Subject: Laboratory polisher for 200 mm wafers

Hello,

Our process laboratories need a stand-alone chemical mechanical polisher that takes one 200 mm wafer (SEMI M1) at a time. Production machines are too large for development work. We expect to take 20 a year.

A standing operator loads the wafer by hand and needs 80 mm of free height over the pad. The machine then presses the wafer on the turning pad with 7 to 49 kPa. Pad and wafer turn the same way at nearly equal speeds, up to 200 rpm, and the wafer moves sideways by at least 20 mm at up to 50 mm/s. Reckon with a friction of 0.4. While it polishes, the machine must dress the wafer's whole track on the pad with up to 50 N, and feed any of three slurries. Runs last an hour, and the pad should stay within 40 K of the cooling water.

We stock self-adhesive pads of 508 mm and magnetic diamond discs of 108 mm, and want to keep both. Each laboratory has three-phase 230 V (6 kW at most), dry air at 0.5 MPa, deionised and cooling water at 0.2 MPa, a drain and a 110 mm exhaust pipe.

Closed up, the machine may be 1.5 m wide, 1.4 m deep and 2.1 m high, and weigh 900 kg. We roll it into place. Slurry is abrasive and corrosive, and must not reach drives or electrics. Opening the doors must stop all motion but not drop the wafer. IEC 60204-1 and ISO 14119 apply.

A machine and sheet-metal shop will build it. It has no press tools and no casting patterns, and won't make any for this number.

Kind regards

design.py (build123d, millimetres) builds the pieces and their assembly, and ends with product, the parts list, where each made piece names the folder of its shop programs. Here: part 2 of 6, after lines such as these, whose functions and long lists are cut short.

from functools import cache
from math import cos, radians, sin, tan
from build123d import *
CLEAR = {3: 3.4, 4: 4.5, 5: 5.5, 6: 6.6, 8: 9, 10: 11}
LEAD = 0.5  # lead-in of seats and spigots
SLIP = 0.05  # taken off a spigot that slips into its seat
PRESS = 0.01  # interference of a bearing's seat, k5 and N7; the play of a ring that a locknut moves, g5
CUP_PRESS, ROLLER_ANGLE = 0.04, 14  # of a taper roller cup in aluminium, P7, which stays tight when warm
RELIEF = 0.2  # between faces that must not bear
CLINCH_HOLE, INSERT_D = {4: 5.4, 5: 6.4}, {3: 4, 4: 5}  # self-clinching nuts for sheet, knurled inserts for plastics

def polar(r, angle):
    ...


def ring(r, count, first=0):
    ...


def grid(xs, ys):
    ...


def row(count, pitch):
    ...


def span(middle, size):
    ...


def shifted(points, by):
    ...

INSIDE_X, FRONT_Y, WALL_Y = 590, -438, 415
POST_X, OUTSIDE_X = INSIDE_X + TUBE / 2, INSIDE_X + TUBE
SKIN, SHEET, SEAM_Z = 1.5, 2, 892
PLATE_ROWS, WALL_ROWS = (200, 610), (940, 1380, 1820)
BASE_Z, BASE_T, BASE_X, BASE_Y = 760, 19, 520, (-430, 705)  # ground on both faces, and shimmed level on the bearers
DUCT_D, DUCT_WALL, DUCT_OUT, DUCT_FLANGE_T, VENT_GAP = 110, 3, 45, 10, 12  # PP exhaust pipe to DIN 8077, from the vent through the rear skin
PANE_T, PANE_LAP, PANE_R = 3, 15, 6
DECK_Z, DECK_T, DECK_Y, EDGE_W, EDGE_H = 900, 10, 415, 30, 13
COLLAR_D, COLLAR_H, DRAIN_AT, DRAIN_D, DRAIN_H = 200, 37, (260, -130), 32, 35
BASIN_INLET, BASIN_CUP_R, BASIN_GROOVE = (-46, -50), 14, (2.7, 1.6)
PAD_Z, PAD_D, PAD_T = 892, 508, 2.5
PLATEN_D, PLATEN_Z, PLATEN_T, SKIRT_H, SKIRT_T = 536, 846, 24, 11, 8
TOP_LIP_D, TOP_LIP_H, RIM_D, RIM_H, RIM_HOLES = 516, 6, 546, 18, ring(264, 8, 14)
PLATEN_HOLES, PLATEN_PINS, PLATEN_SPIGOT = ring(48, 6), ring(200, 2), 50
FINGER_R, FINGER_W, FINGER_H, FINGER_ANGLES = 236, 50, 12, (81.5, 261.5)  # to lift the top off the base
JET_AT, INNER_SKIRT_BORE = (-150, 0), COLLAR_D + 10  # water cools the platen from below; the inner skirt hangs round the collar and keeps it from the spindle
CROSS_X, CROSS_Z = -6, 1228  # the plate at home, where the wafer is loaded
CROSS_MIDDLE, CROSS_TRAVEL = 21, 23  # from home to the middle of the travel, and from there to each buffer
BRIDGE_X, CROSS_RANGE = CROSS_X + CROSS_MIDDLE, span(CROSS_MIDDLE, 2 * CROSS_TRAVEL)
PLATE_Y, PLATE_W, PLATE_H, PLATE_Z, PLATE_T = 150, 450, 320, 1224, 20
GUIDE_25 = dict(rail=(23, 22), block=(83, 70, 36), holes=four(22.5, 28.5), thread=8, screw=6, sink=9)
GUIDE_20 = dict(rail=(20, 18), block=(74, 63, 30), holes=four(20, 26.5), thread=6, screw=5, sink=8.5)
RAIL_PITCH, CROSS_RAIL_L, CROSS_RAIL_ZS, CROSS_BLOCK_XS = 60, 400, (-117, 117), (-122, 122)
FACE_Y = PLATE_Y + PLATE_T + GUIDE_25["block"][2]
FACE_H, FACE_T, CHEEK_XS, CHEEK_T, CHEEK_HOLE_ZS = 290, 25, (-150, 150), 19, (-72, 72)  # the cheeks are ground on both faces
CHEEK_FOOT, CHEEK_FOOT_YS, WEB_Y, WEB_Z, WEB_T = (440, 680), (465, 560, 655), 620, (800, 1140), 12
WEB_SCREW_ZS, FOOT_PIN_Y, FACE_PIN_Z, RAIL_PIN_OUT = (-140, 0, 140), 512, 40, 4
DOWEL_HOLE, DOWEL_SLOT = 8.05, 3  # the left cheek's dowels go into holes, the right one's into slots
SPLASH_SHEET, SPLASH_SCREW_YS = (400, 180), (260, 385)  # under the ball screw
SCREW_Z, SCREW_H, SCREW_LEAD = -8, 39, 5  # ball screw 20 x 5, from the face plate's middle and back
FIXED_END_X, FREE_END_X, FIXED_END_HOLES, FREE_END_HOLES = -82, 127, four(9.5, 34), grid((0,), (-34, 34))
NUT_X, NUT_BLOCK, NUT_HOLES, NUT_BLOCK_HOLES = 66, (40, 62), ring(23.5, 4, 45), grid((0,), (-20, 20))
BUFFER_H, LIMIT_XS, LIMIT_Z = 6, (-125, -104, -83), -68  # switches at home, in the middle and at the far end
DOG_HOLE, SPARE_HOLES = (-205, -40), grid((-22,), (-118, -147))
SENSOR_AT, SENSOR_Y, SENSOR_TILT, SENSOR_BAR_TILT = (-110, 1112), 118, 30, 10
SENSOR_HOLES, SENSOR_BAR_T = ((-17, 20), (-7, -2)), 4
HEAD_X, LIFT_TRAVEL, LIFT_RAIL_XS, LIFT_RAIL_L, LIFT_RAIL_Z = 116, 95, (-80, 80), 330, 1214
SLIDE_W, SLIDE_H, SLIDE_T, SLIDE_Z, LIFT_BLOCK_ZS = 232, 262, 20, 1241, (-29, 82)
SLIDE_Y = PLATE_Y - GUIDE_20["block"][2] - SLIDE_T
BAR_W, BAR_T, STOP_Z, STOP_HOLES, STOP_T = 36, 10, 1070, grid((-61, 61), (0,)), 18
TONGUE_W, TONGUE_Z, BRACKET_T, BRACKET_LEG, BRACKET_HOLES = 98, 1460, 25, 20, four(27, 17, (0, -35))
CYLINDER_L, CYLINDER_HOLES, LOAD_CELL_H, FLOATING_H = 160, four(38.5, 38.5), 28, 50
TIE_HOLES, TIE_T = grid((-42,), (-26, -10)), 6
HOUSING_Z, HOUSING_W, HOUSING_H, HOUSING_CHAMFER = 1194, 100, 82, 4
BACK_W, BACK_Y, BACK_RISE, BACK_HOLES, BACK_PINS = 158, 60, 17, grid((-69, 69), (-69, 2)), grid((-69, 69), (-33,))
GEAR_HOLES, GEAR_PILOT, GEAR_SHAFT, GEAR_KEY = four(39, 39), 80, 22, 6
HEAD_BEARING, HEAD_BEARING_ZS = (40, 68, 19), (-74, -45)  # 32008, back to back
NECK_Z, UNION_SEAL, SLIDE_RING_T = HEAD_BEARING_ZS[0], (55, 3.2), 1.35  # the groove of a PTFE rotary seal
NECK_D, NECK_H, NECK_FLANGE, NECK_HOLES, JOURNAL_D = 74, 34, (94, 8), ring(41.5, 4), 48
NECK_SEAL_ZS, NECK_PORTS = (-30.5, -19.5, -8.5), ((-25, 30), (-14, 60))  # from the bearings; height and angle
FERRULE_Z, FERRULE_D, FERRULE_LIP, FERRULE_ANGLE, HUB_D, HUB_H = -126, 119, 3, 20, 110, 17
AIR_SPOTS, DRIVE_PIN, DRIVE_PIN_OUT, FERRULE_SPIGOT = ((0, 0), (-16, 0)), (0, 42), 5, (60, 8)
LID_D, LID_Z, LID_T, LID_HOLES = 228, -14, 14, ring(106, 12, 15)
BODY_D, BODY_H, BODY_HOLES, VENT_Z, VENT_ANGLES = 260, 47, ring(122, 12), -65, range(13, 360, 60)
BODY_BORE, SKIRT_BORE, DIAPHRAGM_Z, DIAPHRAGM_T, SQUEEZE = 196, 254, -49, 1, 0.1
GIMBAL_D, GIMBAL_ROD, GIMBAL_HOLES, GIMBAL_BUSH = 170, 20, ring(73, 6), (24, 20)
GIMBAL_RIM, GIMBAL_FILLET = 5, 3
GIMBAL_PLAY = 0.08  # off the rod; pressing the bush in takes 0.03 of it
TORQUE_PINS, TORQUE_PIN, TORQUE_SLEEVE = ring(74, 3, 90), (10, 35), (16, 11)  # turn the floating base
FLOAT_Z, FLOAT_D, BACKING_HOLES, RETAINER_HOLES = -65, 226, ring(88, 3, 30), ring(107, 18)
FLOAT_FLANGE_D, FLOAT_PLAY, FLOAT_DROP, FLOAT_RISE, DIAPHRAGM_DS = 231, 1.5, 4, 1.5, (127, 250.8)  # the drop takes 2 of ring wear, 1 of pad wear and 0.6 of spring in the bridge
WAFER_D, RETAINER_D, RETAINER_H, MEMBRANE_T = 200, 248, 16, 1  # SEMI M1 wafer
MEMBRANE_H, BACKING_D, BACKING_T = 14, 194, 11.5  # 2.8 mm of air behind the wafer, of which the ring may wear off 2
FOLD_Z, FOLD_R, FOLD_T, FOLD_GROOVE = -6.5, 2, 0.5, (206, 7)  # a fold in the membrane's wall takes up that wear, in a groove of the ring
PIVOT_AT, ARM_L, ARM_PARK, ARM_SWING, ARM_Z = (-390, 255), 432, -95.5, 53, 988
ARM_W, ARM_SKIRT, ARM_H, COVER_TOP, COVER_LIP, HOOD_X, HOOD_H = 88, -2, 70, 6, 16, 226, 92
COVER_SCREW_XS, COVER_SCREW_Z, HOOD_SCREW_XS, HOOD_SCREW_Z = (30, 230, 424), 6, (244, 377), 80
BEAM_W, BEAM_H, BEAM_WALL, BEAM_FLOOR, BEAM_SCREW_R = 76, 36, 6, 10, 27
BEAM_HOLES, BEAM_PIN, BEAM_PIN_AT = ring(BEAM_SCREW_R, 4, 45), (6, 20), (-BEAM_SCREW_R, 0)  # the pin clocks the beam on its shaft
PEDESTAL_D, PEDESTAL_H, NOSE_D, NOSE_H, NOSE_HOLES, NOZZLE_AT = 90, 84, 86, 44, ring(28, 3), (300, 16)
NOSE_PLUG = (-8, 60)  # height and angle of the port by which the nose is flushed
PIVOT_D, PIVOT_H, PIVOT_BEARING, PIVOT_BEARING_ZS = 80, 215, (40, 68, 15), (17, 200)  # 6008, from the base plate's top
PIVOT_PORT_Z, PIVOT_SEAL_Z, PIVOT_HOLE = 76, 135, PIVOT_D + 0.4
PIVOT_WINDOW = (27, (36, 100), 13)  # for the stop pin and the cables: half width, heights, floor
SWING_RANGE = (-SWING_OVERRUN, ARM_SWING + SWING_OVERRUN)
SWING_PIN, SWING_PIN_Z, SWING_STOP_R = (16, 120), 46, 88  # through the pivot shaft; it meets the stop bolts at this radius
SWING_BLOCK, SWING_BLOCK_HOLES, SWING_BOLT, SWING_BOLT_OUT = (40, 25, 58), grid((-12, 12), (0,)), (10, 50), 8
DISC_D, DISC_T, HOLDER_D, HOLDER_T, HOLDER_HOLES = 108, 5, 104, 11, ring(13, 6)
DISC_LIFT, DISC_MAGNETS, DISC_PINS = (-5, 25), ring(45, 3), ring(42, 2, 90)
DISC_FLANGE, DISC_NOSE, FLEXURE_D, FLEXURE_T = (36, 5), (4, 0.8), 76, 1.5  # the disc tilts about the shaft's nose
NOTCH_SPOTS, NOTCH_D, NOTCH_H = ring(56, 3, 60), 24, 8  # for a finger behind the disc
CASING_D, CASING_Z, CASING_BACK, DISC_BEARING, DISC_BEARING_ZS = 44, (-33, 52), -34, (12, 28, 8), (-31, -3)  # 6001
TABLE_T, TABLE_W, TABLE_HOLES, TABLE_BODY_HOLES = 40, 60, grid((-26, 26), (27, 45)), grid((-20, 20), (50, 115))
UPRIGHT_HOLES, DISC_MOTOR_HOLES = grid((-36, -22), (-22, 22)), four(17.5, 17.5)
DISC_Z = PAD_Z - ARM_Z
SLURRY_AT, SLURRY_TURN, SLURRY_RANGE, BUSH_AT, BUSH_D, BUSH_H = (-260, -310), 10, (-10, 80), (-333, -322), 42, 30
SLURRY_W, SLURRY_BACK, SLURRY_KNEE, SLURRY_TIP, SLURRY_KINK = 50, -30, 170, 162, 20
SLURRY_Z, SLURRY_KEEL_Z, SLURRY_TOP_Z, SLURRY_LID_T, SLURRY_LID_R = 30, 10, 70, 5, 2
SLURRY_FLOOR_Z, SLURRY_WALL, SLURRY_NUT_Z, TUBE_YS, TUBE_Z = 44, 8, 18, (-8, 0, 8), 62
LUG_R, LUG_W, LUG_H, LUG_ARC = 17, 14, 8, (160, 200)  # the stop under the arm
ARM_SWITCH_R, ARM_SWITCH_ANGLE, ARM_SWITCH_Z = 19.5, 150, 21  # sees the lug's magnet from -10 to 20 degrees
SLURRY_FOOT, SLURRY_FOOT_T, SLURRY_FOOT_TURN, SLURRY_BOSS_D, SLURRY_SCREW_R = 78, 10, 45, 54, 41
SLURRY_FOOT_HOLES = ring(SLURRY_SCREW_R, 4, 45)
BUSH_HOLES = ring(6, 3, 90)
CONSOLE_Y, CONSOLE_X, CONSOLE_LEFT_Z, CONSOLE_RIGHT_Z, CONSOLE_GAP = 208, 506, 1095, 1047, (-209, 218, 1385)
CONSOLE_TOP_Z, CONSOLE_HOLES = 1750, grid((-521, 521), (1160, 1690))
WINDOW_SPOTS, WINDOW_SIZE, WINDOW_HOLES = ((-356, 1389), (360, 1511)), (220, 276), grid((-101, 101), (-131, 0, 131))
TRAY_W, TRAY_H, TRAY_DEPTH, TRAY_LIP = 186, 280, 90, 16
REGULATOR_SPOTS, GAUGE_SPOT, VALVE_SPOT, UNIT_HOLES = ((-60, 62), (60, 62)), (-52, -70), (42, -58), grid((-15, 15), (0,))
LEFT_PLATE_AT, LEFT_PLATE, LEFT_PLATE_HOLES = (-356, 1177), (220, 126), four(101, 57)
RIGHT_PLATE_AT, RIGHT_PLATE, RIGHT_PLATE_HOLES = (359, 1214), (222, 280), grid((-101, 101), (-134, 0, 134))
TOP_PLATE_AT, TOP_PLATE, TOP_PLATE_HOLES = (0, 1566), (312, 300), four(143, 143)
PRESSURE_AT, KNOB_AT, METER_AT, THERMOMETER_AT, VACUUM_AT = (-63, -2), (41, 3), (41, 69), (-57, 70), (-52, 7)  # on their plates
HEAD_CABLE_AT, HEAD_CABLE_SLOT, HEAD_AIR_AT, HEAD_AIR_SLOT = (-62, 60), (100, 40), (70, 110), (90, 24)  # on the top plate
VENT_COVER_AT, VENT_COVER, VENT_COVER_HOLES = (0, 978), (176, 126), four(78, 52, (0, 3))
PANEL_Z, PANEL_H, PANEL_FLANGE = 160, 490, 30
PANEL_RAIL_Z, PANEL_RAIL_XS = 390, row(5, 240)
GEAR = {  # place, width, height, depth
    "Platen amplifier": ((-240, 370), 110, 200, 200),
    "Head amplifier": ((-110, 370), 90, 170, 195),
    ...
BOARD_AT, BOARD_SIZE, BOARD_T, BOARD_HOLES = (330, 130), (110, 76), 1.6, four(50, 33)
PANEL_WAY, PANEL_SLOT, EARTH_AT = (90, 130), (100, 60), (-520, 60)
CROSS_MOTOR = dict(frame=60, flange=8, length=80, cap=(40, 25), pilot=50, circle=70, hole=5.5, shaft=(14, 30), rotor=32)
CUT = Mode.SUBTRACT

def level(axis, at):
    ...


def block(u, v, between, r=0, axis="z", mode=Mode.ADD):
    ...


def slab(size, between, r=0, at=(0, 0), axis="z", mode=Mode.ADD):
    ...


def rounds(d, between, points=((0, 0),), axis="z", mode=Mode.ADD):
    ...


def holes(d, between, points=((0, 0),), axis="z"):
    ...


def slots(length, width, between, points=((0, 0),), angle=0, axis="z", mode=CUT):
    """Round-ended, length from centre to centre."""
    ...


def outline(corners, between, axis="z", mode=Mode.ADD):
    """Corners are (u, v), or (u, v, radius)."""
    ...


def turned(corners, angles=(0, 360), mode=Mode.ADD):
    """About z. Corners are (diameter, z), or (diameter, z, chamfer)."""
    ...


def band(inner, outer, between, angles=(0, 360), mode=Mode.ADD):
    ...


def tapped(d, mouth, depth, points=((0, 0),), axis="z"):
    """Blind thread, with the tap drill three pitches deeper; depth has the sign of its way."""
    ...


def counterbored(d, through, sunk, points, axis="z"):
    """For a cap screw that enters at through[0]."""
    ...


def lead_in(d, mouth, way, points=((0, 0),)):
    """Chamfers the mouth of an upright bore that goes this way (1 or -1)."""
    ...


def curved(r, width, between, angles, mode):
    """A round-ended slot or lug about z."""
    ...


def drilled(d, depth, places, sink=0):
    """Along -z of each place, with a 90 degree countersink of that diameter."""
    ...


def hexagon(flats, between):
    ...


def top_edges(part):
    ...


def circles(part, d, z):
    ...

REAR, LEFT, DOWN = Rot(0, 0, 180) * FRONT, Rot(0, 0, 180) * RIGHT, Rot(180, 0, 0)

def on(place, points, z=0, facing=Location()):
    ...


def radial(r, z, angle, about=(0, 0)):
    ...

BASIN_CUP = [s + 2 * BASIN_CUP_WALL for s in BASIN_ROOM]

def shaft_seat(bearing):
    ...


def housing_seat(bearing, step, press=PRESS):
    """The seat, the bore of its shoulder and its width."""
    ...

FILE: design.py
@cache
def make_platen_base():
    with BuildPart() as p:
        rounds(PLATEN_D, (-SKIRT_H, PLATEN_T))
        holes(PLATEN_D - 2 * SKIRT_T, (-SKIRT_H, 0))  # leaves the drip skirt
        band(INNER_SKIRT_BORE, INNER_SKIRT_BORE + 2 * SKIRT_T, (-SKIRT_H, 0))
        holes(PLATEN_SPIGOT, (0, PLATEN_T))
        counterbored(8, (PLATEN_T, 0), 9, PLATEN_HOLES)
        tapped(4, PLATEN_T, -10, RIM_HOLES)
        holes(8, (PLATEN_T, PLATEN_T - 15), PLATEN_PINS)
        for angle in FINGER_ANGLES:
            slots(FINGER_W, FINGER_W, (PLATEN_T - FINGER_H, PLATEN_T), [polar(FINGER_R + FINGER_W, angle)], angle)
    return p.part


TOP_T = PAD_Z - PAD_T - PLATEN_Z - PLATEN_T


@cache
def make_platen_top():
    with BuildPart() as p:
        rounds(TOP_LIP_D, (0, TOP_LIP_H))
        rounds(PAD_D, (0, TOP_T))
        holes(8.1, (0, 12), PLATEN_PINS[:1])
        slots(2, 8.1, (0, 12), PLATEN_PINS[1:])
    return p.part


@cache
def make_platen_rim():
    with BuildPart() as p:
        rounds(RIM_D, (0, RIM_H))
        chamfer(top_edges(p), 2)
        holes(PAD_D + 1, (0, RIM_H))
        holes(TOP_LIP_D + 1, (0, TOP_LIP_H - RELIEF))  # so that the screws draw it on to the lip, and not on to the base
        counterbored(4, (RIM_H, 0), 5, RIM_HOLES)
    return p.part


# ---------------------------------------------------------------- Bridge and oscillation

CHEEK_Y, SCREW_Y = FACE_Y + FACE_T, FACE_Y + FACE_T + SCREW_H
CROSS_RAIL_HOLES, LIFT_RAIL_HOLES = row(7, RAIL_PITCH), row(5, RAIL_PITCH)
NUT_WINDOW = NUT_BLOCK[0] + 2 * (CROSS_TRAVEL + BUFFER_H)
SUPPORT_HOLES = shifted(FIXED_END_HOLES, (FIXED_END_X, SCREW_Z)) + shifted(FREE_END_HOLES, (FREE_END_X, SCREW_Z))
WEB_MIDDLE_Z, FACE_PINS, FOOT_PINS = sum(WEB_Z) / 2, grid(CHEEK_XS, (FACE_PIN_Z,)), grid([BRIDGE_X + x for x in CHEEK_XS], (FOOT_PIN_Y,))
CROSS_RAIL_PINS = grid(CHEEK_XS, (CROSS_RAIL_ZS[0] - GUIDE_25["rail"][0] / 2 - 2.5,))  # the lower rail is pushed against them; the upper follows it
LIFT_RAIL_PINS = grid((HEAD_X - CROSS_X + LIFT_RAIL_XS[0] + GUIDE_20["rail"][0] / 2 + 3,), span(LIFT_RAIL_Z - CROSS_Z, 200))  # likewise the left one
CHEEK_LOW = CROSS_Z - BASE_Z - FACE_H / 2 + 5


@cache
def make_bridge_cheek():
    """x runs back from the face plate, y up from the base plate. Foot, front edge and the motor's pilot are milled in one set-up."""
    near, far = (y - CHEEK_Y for y in CHEEK_FOOT)
    middle, through = CROSS_Z - BASE_Z, (0, CHEEK_T)
    low, high, motor = CHEEK_LOW, middle + FACE_H / 2, (SCREW_H, middle + SCREW_Z)
    with BuildPart() as p:
        outline([(near, 0), (far, 0), (far, low + 60, 30), (near + 80, high, 30), (0, high), (0, low), (near, low, 20)], through)
        holes(110, through, [(near + 40, middle), (near + 90, 170)])
        holes(CROSS_MOTOR["pilot"], through, [motor])
        holes(5, through, shifted(ring(CROSS_MOTOR["circle"] / 2, 4, 45), motor))
        tapped(10, 0, 24, [(middle + z, CHEEK_T / 2) for z in CHEEK_HOLE_ZS], "x")
        tapped(10, 0, 24, [(y - CHEEK_Y, CHEEK_T / 2) for y in CHEEK_FOOT_YS], "y")
        holes(8, (0, 22), [(middle + FACE_PIN_Z, CHEEK_T / 2)], "x")
        holes(8, (0, 23), [(FOOT_PIN_Y - CHEEK_Y, CHEEK_T / 2)], "y")
        tapped(5, low, 10, [(y - CHEEK_Y, CHEEK_T / 2) for y in SPLASH_SCREW_YS], "y")
        holes(CLEAR[6], through, [(WEB_Y - WEB_T / 2 - CHEEK_Y, WEB_MIDDLE_Z + z - BASE_Z) for z in WEB_SCREW_ZS])
    return p.part


@cache
def make_bridge_web():
    half = (CHEEK_XS[1] - CHEEK_XS[0] - CHEEK_T) / 2
    with BuildPart() as p:
        slab((2 * half, WEB_Z[1] - WEB_Z[0]), (0, WEB_T))
        holes(DUCT_D + 20, (0, WEB_T), shifted([VENT_COVER_AT], (-BRIDGE_X, -WEB_MIDDLE_Z)))
        for side in (-1, 1):
            tapped(6, side * half, -side * 18, grid(WEB_SCREW_ZS, (WEB_T / 2,)), "x")
    return p.part


SPLASH_Y = CHEEK_Y + 2 + SPLASH_SHEET[1] / 2
SPLASH_HOLES = grid(CHEEK_XS, [y - SPLASH_Y for y in SPLASH_SCREW_YS])


@cache
def make_splash_sheet():
    with BuildPart() as p:
        slab(SPLASH_SHEET, (-SHEET, 0), 3)
        holes(CLEAR[5], (-SHEET, 0), SPLASH_HOLES)
    return p.part


@cache
def make_face_plate():
    through = (0, -FACE_T)
    with BuildPart() as p:
        slab((CROSS_RAIL_L, FACE_H), through, 3)
        slab((NUT_WINDOW, NUT_BLOCK[1] + 14), through, 7, (NUT_X, SCREW_Z), mode=CUT)
        counterbored(10, through, 11, grid(CHEEK_XS, CHEEK_HOLE_ZS))
        holes(6, through, grid(CROSS_RAIL_HOLES, CROSS_RAIL_ZS))
        holes(8, through, SUPPORT_HOLES)
        holes(8.5, through, grid(LIMIT_XS, (LIMIT_Z,)))
        holes(DOWEL_HOLE, through, FACE_PINS[:1])
        slots(DOWEL_SLOT, DOWEL_HOLE, through, FACE_PINS[1:])
        holes(5, (0, -13), CROSS_RAIL_PINS)
    return p.part


@cache
def make_nut_block():
    """z is the ball screw's axis; the foot toward -x carries the oscillating plate."""
    (length, width), foot = NUT_BLOCK, PLATE_Y + PLATE_T - SCREW_Y
    with BuildPart() as p:
        block((foot, width / 2), span(0, width), (0, length), 3)
        holes(36, (0, length))
        lead_in(36, 0, 1)
        tapped(6, 0, 14, NUT_HOLES)
        tapped(8, foot, 18, [(y, length / 2) for _, y in NUT_BLOCK_HOLES], "x")
    return p.part


CROSS_BLOCK_HOLES = [h for at in grid(CROSS_BLOCK_XS, CROSS_RAIL_ZS) for h in shifted(GUIDE_25["holes"], at)]


@cache
def make_oscillating_plate():
    through, head = (0, -PLATE_T), HEAD_X - CROSS_X
    (left, right), (low, high), (a, b), top = span(0, PLATE_W), span(PLATE_Z - CROSS_Z, PLATE_H), span(head, TONGUE_W), TONGUE_Z - CROSS_Z
    with BuildPart() as p:
        outline([(left, low, 2), (right, low, 2), (right, high, 5), (b, high, 9), (b, top), (a, top), (a, high, 9), (left, high, 5)], through)
        counterbored(8, through, 8.5, CROSS_BLOCK_HOLES + shifted(NUT_BLOCK_HOLES, (NUT_X, SCREW_Z)))
        counterbored(5, through, 5.5, [DOG_HOLE])
        holes(5, through, shifted(grid(LIFT_RAIL_XS, LIFT_RAIL_HOLES) + shifted(STOP_HOLES, (0, STOP_Z - LIFT_RAIL_Z)), (head, LIFT_RAIL_Z - CROSS_Z)) + SPARE_HOLES)
        holes(8, through, shifted(BRACKET_HOLES, (head, top)))
        holes(6, (0, -13), LIFT_RAIL_PINS)
        tapped(4, 0, -12, shifted(SENSOR_HOLES, (SENSOR_AT[0] - CROSS_X, SENSOR_AT[1] - CROSS_Z)))
    return p.part


@cache
def make_switch_dog():
    reach, low = LIMIT_XS[1] - DOG_HOLE[0], LIMIT_Z - DOG_HOLE[1]
    with BuildPart() as p:
        outline([(-9, 9, 3), (-9, low - 7, 3), (reach, low - 7), (reach, low + 7), (18, low + 7, 5), (18, 9, 3)], (-6, 0))
        holes(5, (-6, 0))
    return p.part


def along(start, angle, distance, aside=0):
    """So far down from start on a line that leans by angle, and so far to its right."""
    return (start[0] + distance * sin(radians(angle)) + aside * cos(radians(angle)), start[1] - distance * cos(radians(angle)) + aside * sin(radians(angle)))


SENSOR_KNEE = (0, -30)
THERMOMETER_SPOT, SLIP_SPOT, RINSE_SPOT = (9, 6), (13, -38), along(SENSOR_KNEE, SENSOR_BAR_TILT, 92)
SENSOR_UNIT_HOLES = grid((0,), (-10, 10))


def leaning(points, about, angle):
    return [along(about, angle, -y, x) for x, y in points]


@cache
def make_sensor_bar():
    through = (0, SENSOR_BAR_T)
    edge = lambda distance, side: along(SENSOR_KNEE, SENSOR_BAR_TILT, distance, side * 10.5)
    with BuildPart() as p:
        outline([(-26, 34, 3), (-19, 0), (*edge(0, -1), 5), (*edge(108, -1), 2), (*edge(108, 1), 2), (*edge(30, 1), 5), (28, -52, 3), (24, -8), (0, 38, 3)], through)
        holes(CLEAR[4], through, SENSOR_HOLES)
        holes(3, through, leaning(SENSOR_UNIT_HOLES, THERMOMETER_SPOT, SENSOR_TILT) + leaning(SENSOR_UNIT_HOLES, SLIP_SPOT, SENSOR_TILT))
        holes(CLEAR[3], through, [along(SENSOR_KNEE, SENSOR_BAR_TILT, d) for d in range(28, 65, 9)] + leaning(SENSOR_UNIT_HOLES, RINSE_SPOT, SENSOR_BAR_TILT))
    return p.part


@cache
def make_sensor_spacer():
    with BuildPart() as p:
        turned([(CLEAR[4], 0), (10, 0, LEAD), (10, PLATE_Y - SENSOR_Y, LEAD), (CLEAR[4], PLATE_Y - SENSOR_Y)])
    return p.part


# ---------------------------------------------------------------- Head lift

LIFT_BLOCK_HOLES = [(x + across, z + up) for x, z in grid(LIFT_RAIL_XS, LIFT_BLOCK_ZS) for up, across in GUIDE_20["holes"]]
INNER_BLOCK_HOLES = [h for h in LIFT_BLOCK_HOLES if abs(h[0]) < LIFT_RAIL_XS[1]]
OUTER_BLOCK_HOLES = [h for h in LIFT_BLOCK_HOLES if abs(h[0]) > LIFT_RAIL_XS[1]]
BAR_X = (SLIDE_W - BAR_W) / 2


@cache
def make_slide_plate():
    through, housing = (0, -SLIDE_T), (0, HOUSING_Z - SLIDE_Z)
    with BuildPart() as p:
        slab((SLIDE_W, SLIDE_H), through, 2)
        counterbored(6, through, 6.5, INNER_BLOCK_HOLES)
        holes(CLEAR[6], through, OUTER_BLOCK_HOLES)
        holes(8, through, shifted(BACK_HOLES, housing))
        holes(6, (0, -13), shifted(BACK_PINS, housing))
        tapped(12, SLIDE_H / 2, -20, [(0, -SLIDE_T / 2)], "y")
    return p.part


def slide_bar():
    with BuildPart() as p:
        slab((BAR_W, SLIDE_H), (0, BAR_T), 2)
        chamfer(top_edges(p), 1.5)
        counterbored(6, (BAR_T, 0), 6.5, [(x - BAR_X, z) for x, z in OUTER_BLOCK_HOLES if x > 0])
    return p.part


@cache
def make_right_slide_bar():
    return slide_bar()


@cache
def make_left_slide_bar():
    return mirror(slide_bar(), Plane.YZ)


@cache
def make_lift_stop():
    """Stands 1 mm below the stroke's lowest setting, and catches the slide when the cylinder is taken off."""
    with BuildPart() as p:
        block(span(0, 138), (-9, 5), (0, STOP_T), 2)
        holes(CLEAR[5], (0, STOP_T), STOP_HOLES)
    return p.part


CYLINDER_Y = SLIDE_Y + SLIDE_T / 2


@cache
def make_cylinder_bracket():
    """The origin lies on the cylinder's axis, level with the top of the plate that carries it."""
    back = PLATE_Y - CYLINDER_Y
    with BuildPart() as p:
        block(span(0, TONGUE_W), (-TONGUE_W / 2, back + PLATE_T), (0, BRACKET_T))
        block(span(0, TONGUE_W), (back - BRACKET_LEG, back), (-70, 0))
        holes(36, (0, BRACKET_T))
        tapped(10, BRACKET_T, -17, CYLINDER_HOLES)
        holes(CLEAR[8], (back - BRACKET_LEG, back), BRACKET_HOLES, "y")
        holes(4, (back - BRACKET_LEG, back), TIE_HOLES, "y")
    return p.part


@cache
def make_cable_bracket():
    with BuildPart() as p:
        outline([(-34, -3, 2), (-222, -3, 3), (-204, -33, 8), (-34, -33, 2)], (0, TIE_T))
        holes(CLEAR[4], (0, TIE_T), TIE_HOLES)
        slots(6, 6, (0, TIE_T), grid((-80, -100), (-18,)), 90)
    return p.part


# ---------------------------------------------------------------- Head drive

@cache
def make_spindle_housing():
    (seat, shoulder, width), (low, high), half, ear, cut = housing_seat(HEAD_BEARING, 8, CUP_PRESS), HEAD_BEARING_ZS, HOUSING_W / 2, BACK_W / 2, HOUSING_CHAMFER
    pilot = GEAR_PILOT + 2 * RELIEF  # loose, since the gearbox centres itself by its shaft in the spindle
    with BuildPart() as p:
        outline([(-half, cut - half), (cut - half, -half), (half - cut, -half), (half, cut - half), (half, BACK_Y, 10.5), (ear, BACK_Y), (ear, SLIDE_Y), (-ear, SLIDE_Y), (-ear, BACK_Y), (-half, BACK_Y, 10.5)], (-HOUSING_H, 0))
        block((-ear, ear), (BACK_Y, SLIDE_Y), (0, BACK_RISE))
        turned([(0, 0), (pilot + 2 * LEAD, 0), (pilot, -LEAD), (pilot, -12), (seat + 2 * LEAD, -12), (seat, -12 - LEAD), (seat, high), (shoulder, high), (shoulder, low + width), (seat, low + width),
                (seat, low + LEAD), (seat + 2 * LEAD, low), (NECK_FLANGE[0], low), (NECK_FLANGE[0], -HOUSING_H), (0, -HOUSING_H)], mode=CUT)
        tapped(6, 0, -16, GEAR_HOLES)
        tapped(4, NECK_Z, 10, NECK_HOLES)
        holes(CLEAR[8], (BACK_Y - 5, SLIDE_Y), BACK_HOLES, "y")
        holes(6.05, (BACK_Y, SLIDE_Y), BACK_PINS, "y")
    return p.part


FERRULE_ROOT = FERRULE_LIP + (FERRULE_D - HUB_D) / 2 * tan(radians(FERRULE_ANGLE))


def keyway(between):
    """DIN 6885, 6 x 6, in the spindle's bore for the gearbox's shaft."""
    block((0, GEAR_SHAFT / 2 + 2.8), span(0, GEAR_KEY), between, mode=CUT)


@cache
def make_head_spindle():
    """The journal is hard-chromed and ground; its 15 degree lead-in and the countersunk ports spare the seals."""
    (seat, width), face, top, floor = shaft_seat(HEAD_BEARING), FERRULE_Z, -14, -56
    spigot, end, slip = FERRULE_SPIGOT[0] - SLIP, FERRULE_Z - FERRULE_SPIGOT[1] + RELIEF, HEAD_BEARING[0] - PRESS
    with BuildPart() as p:
        turned([(0, end), (spigot, end, 2.5), (spigot, face), (FERRULE_D, face), (FERRULE_D, face + FERRULE_LIP), (HUB_D, face + FERRULE_ROOT), (HUB_D, face + HUB_H, 2),
                (JOURNAL_D, face + HUB_H), (JOURNAL_D, NECK_Z - 3), (JOURNAL_D - 1.6, NECK_Z), (seat, NECK_Z), (seat, NECK_Z + width + 2), (slip, NECK_Z + width + 2),
                (slip, top, 1.2), (GEAR_SHAFT, top, LEAD), (GEAR_SHAFT, floor), (0, floor)])
        keyway((top, floor + 8))
        for spot, (z, _), angle in zip(AIR_SPOTS, NECK_PORTS, (0, 180)):  # air to the wafer and to the retaining ring
            holes(4.5, (end, NECK_Z + z + 3), [spot])
            drilled(3, JOURNAL_D / 2 - abs(spot[0]), [radial(JOURNAL_D / 2, NECK_Z + z, angle)], 5)
        drilled(8.1, DRIVE_PIN_OUT + 2, on(Location(), [DRIVE_PIN], face, DOWN), 11)
    return p.part


@cache
def make_union_neck():
    (flange, t), bore, lip = NECK_FLANGE, JOURNAL_D + 0.3, HEAD_BEARING[1] - 1
    with BuildPart() as p:
        turned([(bore, -NECK_H, LEAD), (NECK_D, -NECK_H, LEAD), (NECK_D, -t), (flange - SLIP, -t, LEAD), (flange - SLIP, -RELIEF, LEAD), (lip, -RELIEF), (lip, 0), (58, 0), (58, -1.5), (bore, -1.5, LEAD)])
        for z in NECK_SEAL_ZS:
            band(bore, UNION_SEAL[0], span(z, UNION_SEAL[1]), mode=CUT)
        for z, angle in NECK_PORTS:
            band(bore, JOURNAL_D + 4, span(z, 4), mode=CUT)
            drilled(5, 7, [radial(NECK_D / 2, z, angle)])
            drilled(4.2, 14, [radial(NECK_D / 2, z, angle)])
        holes(CLEAR[4], (-t, 0), NECK_HOLES)
    return p.part


# ---------------------------------------------------------------- Carrier

BODY_Z, PORT_SEAL_H, LAND_H = LID_Z - LID_T, 1.15, DIAPHRAGM_T - 2 * SQUEEZE  # the lands close metal on metal, and so set the diaphragm's squeeze
LID_LOW, SLEEVE_FLOOR = BODY_Z - 8, BODY_Z + 4
TORQUE_PIN_Z = SLEEVE_FLOOR - FLOAT_RISE - TORQUE_PIN[1]  # the pins meet the floors of their holes when the carrier is set down


@cache
def make_carrier_lid():
    (recess, depth), spigot, low, (bush, length) = FERRULE_SPIGOT, BODY_BORE - SLIP, LID_LOW, GIMBAL_BUSH
    with BuildPart() as p:
        turned([(0, -depth), (recess, -depth), (recess, 0, LEAD), (FERRULE_D, 0), (FERRULE_D, -FERRULE_LIP), (HUB_D, -FERRULE_ROOT), (HUB_D, LID_Z), (LID_D, LID_Z, 1), (LID_D, BODY_Z, LEAD),
                (spigot, BODY_Z), (spigot, low, 1), (bush - 3 * PRESS, low, LEAD), (bush - 3 * PRESS, low + length), (GIMBAL_ROD + 1, low + length), (GIMBAL_ROD + 1, -12), (0, -12)])
        band(BODY_BORE - 3.4, BODY_BORE + 1, span(BODY_Z - 4, 2.8), mode=CUT)  # for an O-ring 192 x 2
        holes(4, (0, low), AIR_SPOTS)
        holes(9, (-depth, -depth - PORT_SEAL_H + RELIEF), AIR_SPOTS)  # for O-rings 6 x 1.5
        holes(8, (0, -12), [DRIVE_PIN])
        holes(TORQUE_SLEEVE[0], (low, SLEEVE_FLOOR), TORQUE_PINS)
        counterbored(4, (LID_Z, BODY_Z), 4, LID_HOLES)
    return p.part


@cache
def make_carrier_body():
    roof, low = DIAPHRAGM_Z + DIAPHRAGM_T - SQUEEZE, BODY_Z - BODY_H
    with BuildPart() as p:
        turned([(BODY_BORE, BODY_Z, 1), (BODY_D, BODY_Z), (BODY_D, low, 1), (SKIRT_BORE, low, LEAD), (SKIRT_BORE, roof), (BODY_BORE, roof, 1)])
        fillet(top_edges(p), 3)
        tapped(4, BODY_Z, -12, LID_HOLES)
        counterbored(4, (BODY_Z, roof), 4, BODY_HOLES)
        drilled(3.4, 6, [radial(BODY_D / 2, VENT_Z, a) for a in VENT_ANGLES])
    return p.part


@cache
def make_diaphragm():
    with BuildPart() as p:
        band(*DIAPHRAGM_DS, (0, DIAPHRAGM_T))
        holes(CLEAR[4], (0, DIAPHRAGM_T), BODY_HOLES + GIMBAL_HOLES)
        holes(TORQUE_PIN[0] + 0.5, (0, DIAPHRAGM_T), TORQUE_PINS)
    return p.part

@cache
def make_diaphragm_ring():
    """Clamps the diaphragm; its lip carries the floating base when the head is lifted."""
    bore, lip, land, outside = FLOAT_FLANGE_D + FLOAT_PLAY, FLOAT_D + FLOAT_PLAY, DIAPHRAGM_DS[1] + 0.6, SKIRT_BORE - 0.4
    ledge = FLOAT_Z - FLOAT_DROP - DIAPHRAGM_Z - SQUEEZE
    with BuildPart() as p:
        turned([(bore, 0, 1), (land, 0), (land, LAND_H), (outside, LAND_H), (outside, -9, LEAD), (238, -9), (238, ledge - 3, LEAD), (lip, ledge - 3), (lip, ledge), (bore, ledge)])
        holes(4, (0, -9), BODY_HOLES)
    return p.part


@cache
def make_gimbal():
    rod, rim, web, top = GIMBAL_ROD - GIMBAL_PLAY, GIMBAL_RIM, 1.5, 34  # the rod is ground, and slides in the lid's bush
    with BuildPart() as p:
        turned([(4, rim - web), (120, rim - web), (120, 0), (GIMBAL_D, 0, 1), (GIMBAL_D, rim, LEAD), (rod, rim), (rod, top, 1), (4, top)])
        fillet(circles(p, rod, rim), GIMBAL_FILLET)
        band(GIMBAL_ROD - 3.4, GIMBAL_ROD + 1, span(top - 7, 2.8), mode=CUT)  # for an O-ring 16 x 2
        holes(CLEAR[4], (0, rim), GIMBAL_HOLES)
        holes(TORQUE_PIN[0] + 0.5, (0, rim), TORQUE_PINS)
    return p.part


@cache
def make_floating_base():
    top, flange, land = DIAPHRAGM_Z + SQUEEZE - FLOAT_Z, 10, DIAPHRAGM_DS[0] - 1
    with BuildPart() as p:
        turned([(6, 0), (FLOAT_FLANGE_D, 0), (FLOAT_FLANGE_D, flange, 1), (190, flange), (190, top, 1.5), (land, top), (land, top + LAND_H), (6, top + LAND_H)])
        tapped(4, top, -9, GIMBAL_HOLES)
        holes(TORQUE_PIN[0], (top, TORQUE_PIN_Z - FLOAT_Z - 1), TORQUE_PINS)
        tapped(4, 0, 9, BACKING_HOLES)
        counterbored(4, (flange, 0), 4, RETAINER_HOLES)
    return p.part


@cache
def make_backing_plate():
    with BuildPart() as p:
        turned([(0, -2), (160, -2), (160, 0), (BACKING_D, 0, LEAD), (BACKING_D, -BACKING_T, 1.5), (0, -BACKING_T)])
        holes(5, (0, -BACKING_T), ring(24, 6) + ring(48, 12) + ring(72, 12, 15))
        counterbored(4, (-BACKING_T, 0), 5, BACKING_HOLES)
    return p.part


def membrane_fold(r, mode):
    with BuildSketch(Plane.XZ) as s:
        with Locations((WAFER_D / 2, FOLD_Z)):
            Circle(r)
            Rectangle(WAFER_D / 2, 2 * r, align=(Align.MAX, Align.CENTER))
    revolve(s.sketch, Axis.Z, mode=mode)


def membrane_room(mode):
    rounds(WAFER_D - 2 * MEMBRANE_T, (-MEMBRANE_H, 0), mode=mode)
    membrane_fold(FOLD_R, mode)


@cache
def make_membrane():
    d, t, low = WAFER_D, MEMBRANE_T, -MEMBRANE_H - MEMBRANE_T
    with BuildPart() as p:
        turned([(0, low), (d, low), (d, -t), (d + 7, -t), (d + 7, 0), (0, 0)])
        membrane_fold(FOLD_R + FOLD_T, Mode.ADD)
        membrane_room(CUT)
    return p.part


@cache
def make_retaining_ring():
    """A wear part: it is changed when its grooves are gone."""
    bore, seat, low = WAFER_D + 1, 2 * SQUEEZE - MEMBRANE_T, -RETAINER_H
    with BuildPart() as p:
        turned([(bore, low), (RETAINER_D, low), (RETAINER_D, low + 5, LEAD), (FLOAT_D, low + 5), (FLOAT_D, 0, LEAD), (bore + 7, 0), (bore + 7, seat), (bore, seat)])
        tapped(4, 0, -9.5, RETAINER_HOLES)
        holes(FOLD_GROOVE[0], span(FOLD_Z, FOLD_GROOVE[1]))
        for angle in range(0, 180, 15):  # slurry grooves
            slots(RETAINER_D + 10, 4, (low, low + 2), angle=angle + 7.5)
    return p.part


# ---------------------------------------------------------------- Conditioner

@cache
def make_pivot_housing():
    (seat, shoulder, width), (low, high), spigot = housing_seat(PIVOT_BEARING, 7), PIVOT_BEARING_ZS, GEAR_PILOT - SLIP
    half, between, floor = PIVOT_WINDOW
    with BuildPart() as p:
        turned([(seat, -8, LEAD), (spigot, -8, LEAD), (spigot, 0), (130, 0, 1), (130, 15, 1), (PIVOT_D, 15), (PIVOT_D, PIVOT_H, 1), (seat, PIVOT_H, LEAD), (seat, high), (shoulder, high),
                (shoulder, low + width), (seat, low + width)])
        band(PIVOT_D - 2.8, PIVOT_D + 1, span(PIVOT_SEAL_Z, 2.8), mode=CUT)  # for an O-ring 77 x 2, which seals in the deck
        holes(CLEAR[6], (0, 15), GEAR_HOLES)
        block((-half, half), between, (-floor, -PIVOT_D), 7, "x", CUT)
    return p.part


PIVOT_PORT = 180 - ARM_SWING / 2  # where the shaft's port and stop pin point when the arm is parked
SWING_BLOCKS = [Pos(*PIVOT_AT) * Rot(0, 0, PIVOT_PORT + at) * Pos(SWING_STOP_R, 0) * Rot(0, 0, turn) * Pos(0, SWING_PIN[0] / 2 + SWING_BOLT_OUT + SWING_BLOCK[1] / 2)
                for at, turn in zip(SWING_RANGE, (180, 0))]  # on the base plate; y points away from the pin


@cache
def make_pivot_shaft():
    """Slides through its bearings, which stand in the housing first."""
    (bore, _, width), (low, high), top = PIVOT_BEARING, PIVOT_BEARING_ZS, ARM_Z - BASE_Z
    seat, spigot = bore - PRESS, bore - SLIP
    with BuildPart() as p:
        turned([(GEAR_SHAFT, -4, LEAD), (seat, -4, 1.2), (seat, low + width + 2), (bore - 1, low + width + 2), (bore - 1, high - 3), (seat, high - 1), (seat, PIVOT_H), (48, PIVOT_H), (48, PIVOT_H + 3),
                (72, PIVOT_H + 3, LEAD), (72, top, LEAD), (spigot, top), (spigot, top + 5, LEAD), (GEAR_SHAFT, top + 5, 1.5)])
        keyway((-4, 30))
        holes(5, (PIVOT_H + 3, top), ring(BEAM_SCREW_R, 4, 45 + ARM_PARK - PIVOT_PORT))
        slots(16, 17, (0, seat), [(0, PIVOT_PORT_Z)], 90, "x")
        holes(SWING_PIN[0] + SLIP, span(0, bore), [(0, SWING_PIN_Z)], "x")  # the pin is set in retaining compound, which spares the bearings a press
        holes(BEAM_PIN[0], (PIVOT_H + 3, top), [polar(BEAM_PIN_AT[0], ARM_PARK - PIVOT_PORT)])
    return p.part


@cache
def make_swing_stop():
    """Its bolt is set with a 5 mm gauge between disc holder and carrier, the head on its left buffer, and is then locked."""
    *size, height = SWING_BLOCK
    with BuildPart() as p:
        slab(size, (0, height), 2)
        tapped(8, 0, 18, SWING_BLOCK_HOLES)
        holes(SWING_BOLT[0], span(0, size[1]), [(0, SWING_PIN_Z)], "y")
    return p.part


@cache
def make_pedestal():
    with BuildPart() as p:
        turned([(PIVOT_D + 0.4, 0, 1), (PEDESTAL_D, 0), (PEDESTAL_D, PEDESTAL_H, 1), (PIVOT_D + 0.4, PEDESTAL_H)])
    return p.part


def flanks(width, xs, z):
    """Places on both sides of the conditioner's arm."""
    return [radial(width / 2, z, side * 90, (x, 0)) for x in xs for side in (-1, 1)]


def cover_screws(width):
    return flanks(width, COVER_SCREW_XS, COVER_SCREW_Z)


def obround(start, width, between, mode=Mode.ADD):
    slots(ARM_L - start, width, between, [((start + ARM_L) / 2, 0)], mode=mode)


UPRIGHT_X = ARM_L + CASING_BACK - TABLE_T


@cache
def make_beam():
    floor = (0, BEAM_FLOOR)
    with BuildPart() as p:
        obround(0, BEAM_W, (0, BEAM_H))
        obround(0, BEAM_W - 2 * BEAM_WALL, (BEAM_FLOOR, BEAM_H), CUT)
        holes(PIVOT_BEARING[0], floor)
        holes(CASING_D + 2, floor, [(ARM_L, 0)])
        holes(CLEAR[5], floor, BEAM_HOLES)
        holes(BEAM_PIN[0] + SLIP, floor, [BEAM_PIN_AT])
        holes(CLEAR[4], floor, shifted(NOSE_HOLES, (ARM_L, 0)))
        holes(5, floor, shifted(UPRIGHT_HOLES, (UPRIGHT_X, 0)))
        holes(10, floor, [NOZZLE_AT])
        drilled(3, 6, cover_screws(BEAM_W))
        drilled(2.5, 8, cover_screws(BEAM_W))
    return p.part


@cache
def make_arm_cover():
    with BuildPart() as p:
        obround(0, ARM_W, (ARM_SKIRT, ARM_H))
        chamfer(top_edges(p), 1)
        obround(HOOD_X, BEAM_W, (ARM_H, ARM_H + COVER_LIP))
        obround(0, BEAM_W + 0.4, (ARM_SKIRT, ARM_H - COVER_TOP), CUT)
        obround(HOOD_X, BEAM_W - 10, (0, ARM_H + COVER_LIP), CUT)
        drilled(CLEAR[3], 7, cover_screws(ARM_W), 7.3)
        drilled(INSERT_D[3], 7, flanks(BEAM_W, HOOD_SCREW_XS, HOOD_SCREW_Z))
    return p.part


@cache
def make_hood():
    """Its origin lies over the pivot, on the arm cover's top."""
    with BuildPart() as p:
        obround(HOOD_X, ARM_W, (0, HOOD_H))
        fillet(top_edges(p), 4)
        obround(HOOD_X, BEAM_W + 0.4, (0, HOOD_H - COVER_TOP), CUT)
        drilled(CLEAR[3], 7, flanks(ARM_W, HOOD_SCREW_XS, HOOD_SCREW_Z - ARM_H), 6.8)
    return p.part


@cache
def make_nose():
    spigot, floor = BEAM_W - 1, 5 - NOSE_H
    with BuildPart() as p:
        turned([(17, -NOSE_H), (NOSE_D, -NOSE_H, 2), (NOSE_D, ARM_SKIRT - 0.5), (spigot, ARM_SKIRT - 0.5), (spigot, 0), (CASING_D + 2, 0, LEAD), (CASING_D + 2, floor), (17, floor)])
        tapped(4, 0, -12, NOSE_HOLES)
        drilled(6, 9, [radial(NOSE_D / 2, *NOSE_PLUG)])
        drilled(5, (NOSE_D - CASING_D) / 2, [radial(NOSE_D / 2, *NOSE_PLUG)])
    return p.part


@cache
def make_lift_upright():
    with BuildPart() as p:
        outline([(0, 0), (0, 115), (-10, 115), (-10, 10), (-44, 10), (-44, 0)], span(0, TABLE_W), "y")
        holes(CLEAR[5], (0, 10), UPRIGHT_HOLES)
        holes(CLEAR[5], (-10, 0), shifted(TABLE_BODY_HOLES, (0, -BEAM_FLOOR)), "x")
        holes(22, (-10, 0), [(0, 72)], "x")
    return p.part


@cache
def make_disc_casing():
    """The lower bearing is pressed in; the upper one slides in by hand, after the shaft."""
    (seat, shoulder, width), (low, high), (foot, top), half = housing_seat(DISC_BEARING, 4), DISC_BEARING_ZS, CASING_Z, CASING_D / 2
    ear, side, step, slip = CASING_BACK + 7, TABLE_W / 2, 20, DISC_BEARING[1] + PRESS
    with BuildPart() as p:
        rounds(CASING_D, (foot, step))
        outline([(half, -half, 4), (half, half, 4), (ear, half), (ear, side), (CASING_BACK, side), (CASING_BACK, -side), (ear, -side), (ear, -half)], (step, top))
        turned([(0, foot), (seat + 2 * LEAD, foot), (seat, foot + LEAD), (seat, low + width), (shoulder, low + width), (shoulder, high), (slip, high), (slip, top - LEAD), (slip + 2 * LEAD, top), (0, top)], mode=CUT)
        tapped(3, top, -8, DISC_MOTOR_HOLES)
        holes(CLEAR[4], (CASING_BACK, ear), TABLE_HOLES, "x")
        holes(6.6, (0, half), grid((0,), (25, 44)), "x")  # to the coupling's screws
    return p.part


@cache
def make_disc_shaft():
    """It is pressed into the lower bearing against a tube that stands on that inner ring; the upper ring slides, and the locknut sets the pair."""
    (seat, width), (low, high), tip = shaft_seat(DISC_BEARING), DISC_BEARING_ZS, DISC_Z + DISC_T
    (nose, proud), (flange, t) = DISC_NOSE, DISC_FLANGE
    foot, slip = tip + proud, DISC_BEARING[0] - PRESS
    with BuildPart() as p:
        turned([(0, tip), (nose, tip), (nose, foot), (flange, foot, LEAD), (flange, foot + t, LEAD), (15, foot + t), (15, low), (seat, low), (seat, low + width + 2),
                (slip, low + width + 2), (slip, high + width + 8, 0.8), (8, high + width + 8), (8, 33, LEAD), (0, 33)])
        holes(3, (foot, foot + t), HOLDER_HOLES)
    return p.part


@cache
def make_disc_holder():
    """Its thin web turns the disc and lets it tilt; the shaft's nose presses it down."""
    hub, web = DISC_NOSE[1] + DISC_FLANGE[1], HOLDER_T - FLEXURE_T
    with BuildPart() as p:
        turned([(FLEXURE_D, 0, LEAD), (HOLDER_D, 0, LEAD), (HOLDER_D, HOLDER_T, 1), (15.2, HOLDER_T), (15.2, hub), (FLEXURE_D, hub)])
        band(DISC_FLANGE[0], FLEXURE_D, (hub, web), mode=CUT)
        drilled(CLEAR[3], HOLDER_T - hub, on(Location(), HOLDER_HOLES, HOLDER_T), 6.8)
        holes(9.9, (0, 3), DISC_MAGNETS)
        holes(4.2, (0, 6), DISC_PINS)
        holes(NOTCH_D, (0, NOTCH_H), NOTCH_SPOTS)
    return p.part


# ---------------------------------------------------------------- Slurry arm

def slurry_spot(beyond, aside=0):
    """So far beyond the arm's knee, and so far to the left."""
    x, y = polar(beyond, SLURRY_KINK)
    dx, dy = polar(aside, SLURRY_KINK + 90)
    return (SLURRY_KNEE + x + dx, y + dy)


def slurry_knee(aside):
    return (SLURRY_KNEE - aside * tan(radians(SLURRY_KINK / 2)), aside)


def slurry_outline():
    half, r = SLURRY_W / 2, 9
    right, left = ([(SLURRY_BACK, y, r), (*slurry_knee(y), 12), (*slurry_spot(SLURRY_TIP, y), r)] for y in (-half, half))
    return right + left[::-1]


SLURRY_LID_HOLES = [at for y in (-19.5, 19.5) for at in ((SLURRY_BACK + 16, y), slurry_knee(y), slurry_spot(SLURRY_TIP - 14, y))]
NOZZLE_SPOTS = [slurry_spot(SLURRY_TIP - 24 - 30 * k, y) for k, y in enumerate(TUBE_YS)]


@cache
def make_slurry_arm():
    inner, start, end = SLURRY_W / 2 - SLURRY_WALL - 2, SLURRY_BACK + SLURRY_WALL, SLURRY_TIP - SLURRY_WALL
    with BuildPart() as p:
        outline(slurry_outline(), (SLURRY_KEEL_Z, SLURRY_TOP_Z))
        outline([(SLURRY_BACK - 5, -SLURRY_W), slurry_knee(-SLURRY_W), slurry_knee(SLURRY_W), (SLURRY_BACK - 5, SLURRY_W)], (SLURRY_KEEL_Z, SLURRY_Z), mode=CUT)
        outline([(start, -inner, 7), (*slurry_knee(-inner), 12), (*slurry_spot(end, -inner), 7), (*slurry_spot(end, inner), 7), slurry_knee(inner), (start, inner, 7)], (SLURRY_FLOOR_Z, SLURRY_TOP_Z), mode=CUT)
        holes(12.1, (SLURRY_Z, SLURRY_FLOOR_Z))
        curved(LUG_R, LUG_W, (SLURRY_Z - LUG_H, SLURRY_Z), LUG_ARC, Mode.ADD)
        holes(5.9, (SLURRY_Z - LUG_H, SLURRY_Z - LUG_H + 3), [(-ARM_SWITCH_R, 0)])  # for the magnet
        holes(5.5, (SLURRY_KEEL_Z, SLURRY_FLOOR_Z), NOZZLE_SPOTS)
        holes(5.5, (SLURRY_BACK, start + 3), grid(TUBE_YS, (TUBE_Z,)), "x")
        tapped(3, SLURRY_TOP_Z, -9, SLURRY_LID_HOLES)
    return p.part


@cache
def make_slurry_lid():
    with BuildPart() as p:
        outline(slurry_outline(), (0, SLURRY_LID_T))
        fillet(top_edges(p), SLURRY_LID_R)
        drilled(CLEAR[3], SLURRY_LID_T, on(Location(), SLURRY_LID_HOLES, SLURRY_LID_T), 6.8)
    return p.part


@cache
def make_slurry_foot():
    lug_way = [SLURRY_TURN - SLURRY_FOOT_TURN + end + swing for end, swing in zip(LUG_ARC, SLURRY_RANGE)]
    with BuildPart() as p:
        slab((SLURRY_FOOT, SLURRY_FOOT), (0, SLURRY_FOOT_T), 8)
        chamfer(top_edges(p), 1)
        rounds(SLURRY_BOSS_D, (0, SLURRY_Z))
        counterbored(5, (SLURRY_FOOT_T, 0), 4, SLURRY_FOOT_HOLES)
        holes(12.1, (0, SLURRY_Z))
        slots(10, 16.2, (0, SLURRY_NUT_Z))  # holds the nut by its flats
        curved(LUG_R, LUG_W + RELIEF, (SLURRY_Z - LUG_H - 0.5, SLURRY_Z), lug_way, CUT)
        holes(8, (0, SLURRY_Z), [polar(ARM_SWITCH_R, ARM_SWITCH_ANGLE)])  # for the position switch
    return p.part


@cache
def make_tube_bush():
    with BuildPart() as p:
        turned([(0, -DECK_T), (29.8, -DECK_T, 1), (29.8, 0), (BUSH_D, 0), (BUSH_D, BUSH_H), (0, BUSH_H)])
        fillet(top_edges(p), 3)
        holes(5.5, (-DECK_T, BUSH_H), BUSH_HOLES)
    return p.part


# ---------------------------------------------------------------- Console and electrical plate

CONSOLE_Z, WINDOW_NUTS = CONSOLE_GAP[2], [h for at in WINDOW_SPOTS for h in shifted(WINDOW_HOLES, at)]
INSTRUMENT_NUTS = shifted(LEFT_PLATE_HOLES, LEFT_PLATE_AT) + shifted(RIGHT_PLATE_HOLES, RIGHT_PLATE_AT) + shifted(TOP_PLATE_HOLES, TOP_PLATE_AT)


@cache
def make_console():
    """Its origin lies on the face, level with the top of the gap for the oscillating plate."""
    t, r, x, back, low = SHEET, SHEET, CONSOLE_X, CONSOLE_Y - WALL_Y, (0, -CONSOLE_Z)
    bend, through, top = t + r, (0, -t), CONSOLE_TOP_Z - CONSOLE_Z
    left, right, (a, b, _) = CONSOLE_LEFT_Z - CONSOLE_Z, CONSOLE_RIGHT_Z - CONSOLE_Z, CONSOLE_GAP
    flat = x - bend
    with BuildPart() as p:
        outline([(-flat, left + bend), (a, left + bend), (a, 0, 2), (b, 0, 2), (b, right + bend), (flat, right + bend), (flat, top - bend), (-flat, top - bend)], through)
        for side, foot in ((-1, left), (1, right)):
            corners = [(flat - 5, 0), (x, 0, bend), (x, back + t, r), (x + 26, back + t), (x + 26, back), (x - t, back, bend), (x - t, -t, r), (flat - 5, -t)]
            outline([(side * c[0], *c[1:]) for c in corners], (foot + bend + 1, top - bend - 1), "y")
        for at, way, xs in ((left, -1, (1 - flat, a)), (right, -1, (b, flat - 1)), (top, 1, (1 - flat, flat - 1))):
            outline([(at - way * (bend + 5), 0), (at, 0, bend), (at, back + 4), (at - way * t, back + 4), (at - way * t, -t, r), (at - way * (bend + 5), -t)], xs, "x")
        for at in shifted(WINDOW_SPOTS, low):
            for z in (-62, 62):
                slab((WINDOW_SIZE[0] - 32, 116), through, 2, (at[0], at[1] + z), mode=CUT)
        for at, size in zip(shifted((LEFT_PLATE_AT, RIGHT_PLATE_AT, TOP_PLATE_AT), low), (LEFT_PLATE, RIGHT_PLATE, TOP_PLATE)):
            slab((size[0] - 38, size[1] - 38), through, 5, at, mode=CUT)
        holes(CLINCH_HOLE[4], through, shifted(WINDOW_NUTS + INSTRUMENT_NUTS, low))
        holes(CLEAR[5], (back, back + t), shifted(CONSOLE_HOLES, low))
    return p.part


@cache
def make_valve_tray():
    t, h, lip, back = SKIN, TRAY_H / 2, TRAY_H / 2 + TRAY_LIP, -TRAY_DEPTH
    half = [(lip, 0), (lip, -t), (h + t, -t, t), (h + t, back - t, 2 * t)]
    inner = [(h, back, t), (h, 0, 2 * t)]
    flipped = lambda corners: [(-c[0], *c[1:]) for c in reversed(corners)]
    with BuildPart() as p:
        outline(half + flipped(half) + flipped(inner) + inner, span(0, TRAY_W), "x")
        holes(CLEAR[4], (back, back - t), [h for at in (*REGULATOR_SPOTS, GAUGE_SPOT, VALVE_SPOT) for h in shifted(UNIT_HOLES, at)])
    return p.part


@cache
def make_console_window():
    with BuildPart() as p:
        slab(WINDOW_SIZE, (0, PANE_T), 10)
        holes(CLEAR[5], (0, PANE_T), WINDOW_HOLES)
    return p.part


def instrument_plate(size, screws):
    slab(size, (0, SHEET), 8)
    holes(CLEAR[4], (0, SHEET), screws)


@cache
def make_left_plate():
    with BuildPart() as p:
        instrument_plate(LEFT_PLATE, LEFT_PLATE_HOLES)
        slab((31, 31), (0, SHEET), at=PRESSURE_AT, mode=CUT)
        holes(16.5, (0, SHEET), [KNOB_AT])
    return p.part


@cache
def make_right_plate():
    with BuildPart() as p:
        instrument_plate(RIGHT_PLATE, RIGHT_PLATE_HOLES)
        slab((92, 92), (0, SHEET), at=METER_AT, mode=CUT)  # IEC 61554
        slab((45, 22), (0, SHEET), at=THERMOMETER_AT, mode=CUT)  # IEC 61554
        holes(16.5, (0, SHEET), [VACUUM_AT])
    return p.part


@cache
def make_top_plate():
    with BuildPart() as p:
        instrument_plate(TOP_PLATE, TOP_PLATE_HOLES)
        slots(*HEAD_CABLE_SLOT, (0, SHEET), [HEAD_CABLE_AT])
        slots(*HEAD_AIR_SLOT, (0, SHEET), [HEAD_AIR_AT])
    return p.part


def ears(name):
    at, _, height, _ = GEAR[name]
    return shifted(grid((0,), (-height / 2 - 7, height / 2 + 7)), at)


GEAR_NUTS = [h for name in GEAR for h in ears(name)]


@cache
def make_electrical_plate():
    """A channel, screwed to both posts and to the rail behind its middle."""
    t, through, top, lip = SHEET, (0, SHEET), PANEL_H, PANEL_FLANGE
    with BuildPart() as p:
        outline([(0, lip), (0, 0, 2 * t), (top, 0, 2 * t), (top, lip), (top - t, lip), (top - t, t, t), (t, t, t), (t, lip)], span(0, 2 * OUTSIDE_X - 4), "x")
        holes(CLEAR[4], through, shifted(grid((-POST_X, POST_X), PLATE_ROWS) + grid(PANEL_RAIL_XS, (PANEL_RAIL_Z,)), (0, -PANEL_Z)))
        holes(CLINCH_HOLE[4], through, GEAR_NUTS)
        holes(4.2, through, shifted(BOARD_HOLES, BOARD_AT))
        holes(CLINCH_HOLE[5], through, [EARTH_AT])
        slots(*PANEL_SLOT, through, [PANEL_WAY])
    return p.part


@cache
def make_valve_board():
    with BuildPart() as p:
        slab(BOARD_SIZE, (0, BOARD_T))
        holes(3.2, (0, BOARD_T), BOARD_HOLES)
    return p.part


# ---------------------------------------------------------------- Standard parts

def socket(flats, top, depth):
    with BuildSketch(level("z", top)) as s:
        RegularPolygon(flats / 2, 6, major_radius=False)
    extrude(s.sketch, amount=-depth, mode=CUT)


def shank(d, length):
    return [(d, -length, min(0.12 * d, 0.6)), (0, -length)]


@cache
def make_cap_screw(d, length):
    head, key = {3: (5.5, 2.5), 4: (7, 3), 5: (8.5, 4), 6: (10, 5), 8: (13, 6), 10: (16, 8), 12: (18, 10)}[d]
    with BuildPart() as p:
        turned([(0, d), (head, d, 0.09 * d), (head, 0), (d, 0), *shank(d, length)])
        socket(key, d, 0.55 * d)
    return p.part


@cache
def make_button_screw(d, length):
    head, high, key = {3: (5.7, 1.65, 2), 4: (7.6, 2.2, 2.5), 5: (9.5, 2.75, 3), 6: (10.5, 3.3, 4)}[d]
    with BuildPart() as p:
        turned([(0, high), (1.25 * key, high), (0.9 * head, 0.4 * high), (head, 0.15 * high), (head, 0), (d, 0), *shank(d, length)])
        socket(key, high, 0.6 * high)
    return p.part


@cache
def make_sunk_screw(d, length):
    with BuildPart() as p:
        turned([(0, 0), (2.24 * d, 0), (d, -0.62 * d), *shank(d, length)])
        socket(2, 0, 1.2)
    return p.part


@cache
def make_hex_bolt(d, length):
    with BuildPart() as p:
        hexagon(1.6 * d, (0, 0.64 * d))
        turned([(0, 0), (d, 0), *shank(d, length)])
    return p.part


@cache
def make_set_screw(d, length):
    with BuildPart() as p:
        turned([(0, 0), (d, 0), *shank(d, length)])
        socket(d / 2, 0, d / 2)
    return p.part


@cache
def make_nut(d, flats, high):
    with BuildPart() as p:
        hexagon(flats, (0, high))
        holes(d, (0, high))
    return p.part


@cache
def make_thumb_screw():
    with BuildPart() as p:
        turned([(0, 6), (16, 6, LEAD), (16, 2.5, LEAD), (8, 2.5), (8, 0), (4, 0), *shank(4, 6)])
    return p.part


@cache
def make_lock_nut():
    with BuildPart() as p:
        hexagon(16, (0, 8.4))
        turned([(0, 8.4), (15, 8.4), (15, 11.4, 1), (0, 11.4)])
        holes(10, (0, 11.4))
    return p.part


@cache
def make_clinch_nut(d):
    body = {4: 7.9, 5: 8.7}[d]
    with BuildPart() as p:
        turned([(d, -0.9), (CLINCH_HOLE[d], -0.9), (CLINCH_HOLE[d], 0), (body, 0), (body, 2), (d, 2)])
    return p.part


@cache
def make_insert(d, length):
    with BuildPart() as p:
        band(d, INSERT_D[d], (-length, 0))
    return p.part


@cache
def make_grommet(d, t):
    with BuildPart() as p:
        turned([(d - 8, -3, 1), (d - 1, -3), (d + 2, 0), (d, 0), (d, t), (d + 8, t), (d + 8, t + 3, 1), (d - 8, t + 3, 1)])
    return p.part


@cache
def make_edge_trim(length, width):
    with BuildPart() as p:
        for grown, between in ((6, (-1.5, 0)), (0, (0, SHEET)), (6, (SHEET, SHEET + 1.5))):
            slots(length, width + grown, between, mode=Mode.ADD)
        slots(length, width - 3, (-1.5, SHEET + 1.5))
    return p.part


@cache
def make_basin_seal():
    """A 2 mm O-ring, laid round the basin's cup."""
    with BuildPart() as p:
        with BuildSketch(mode=Mode.PRIVATE) as way:
            RectangleRounded(*[s + BASIN_GROOVE[0] for s in BASIN_CUP], BASIN_CUP_R + BASIN_GROOVE[0] / 2)
        path = way.sketch.wire()
        with BuildSketch(Plane(path @ 0, z_dir=path % 0)) as s:
            Circle(1)
        sweep(s.sketch, path)
    return p.part


@cache
def make_hose_cuff():
    with BuildPart() as p:
        band(DRAIN_D, DRAIN_D + 8, (0, 25))
        band(DRAIN_D + 8, DRAIN_D + 10, (8, 17))
        block((DRAIN_D / 2 + 4, DRAIN_D / 2 + 13), (-10, 10), (8, 17), 2)
    return p.part


@cache
def make_washer(bore, outside, thickness):
    with BuildPart() as p:
        band(bore, outside, (0, thickness))
    return p.part


@cache
def make_pin(d, length):
    with BuildPart() as p:
        turned([(0, 0), (d, 0, d / 10), (d, length, d / 10), (0, length)])
    return p.part
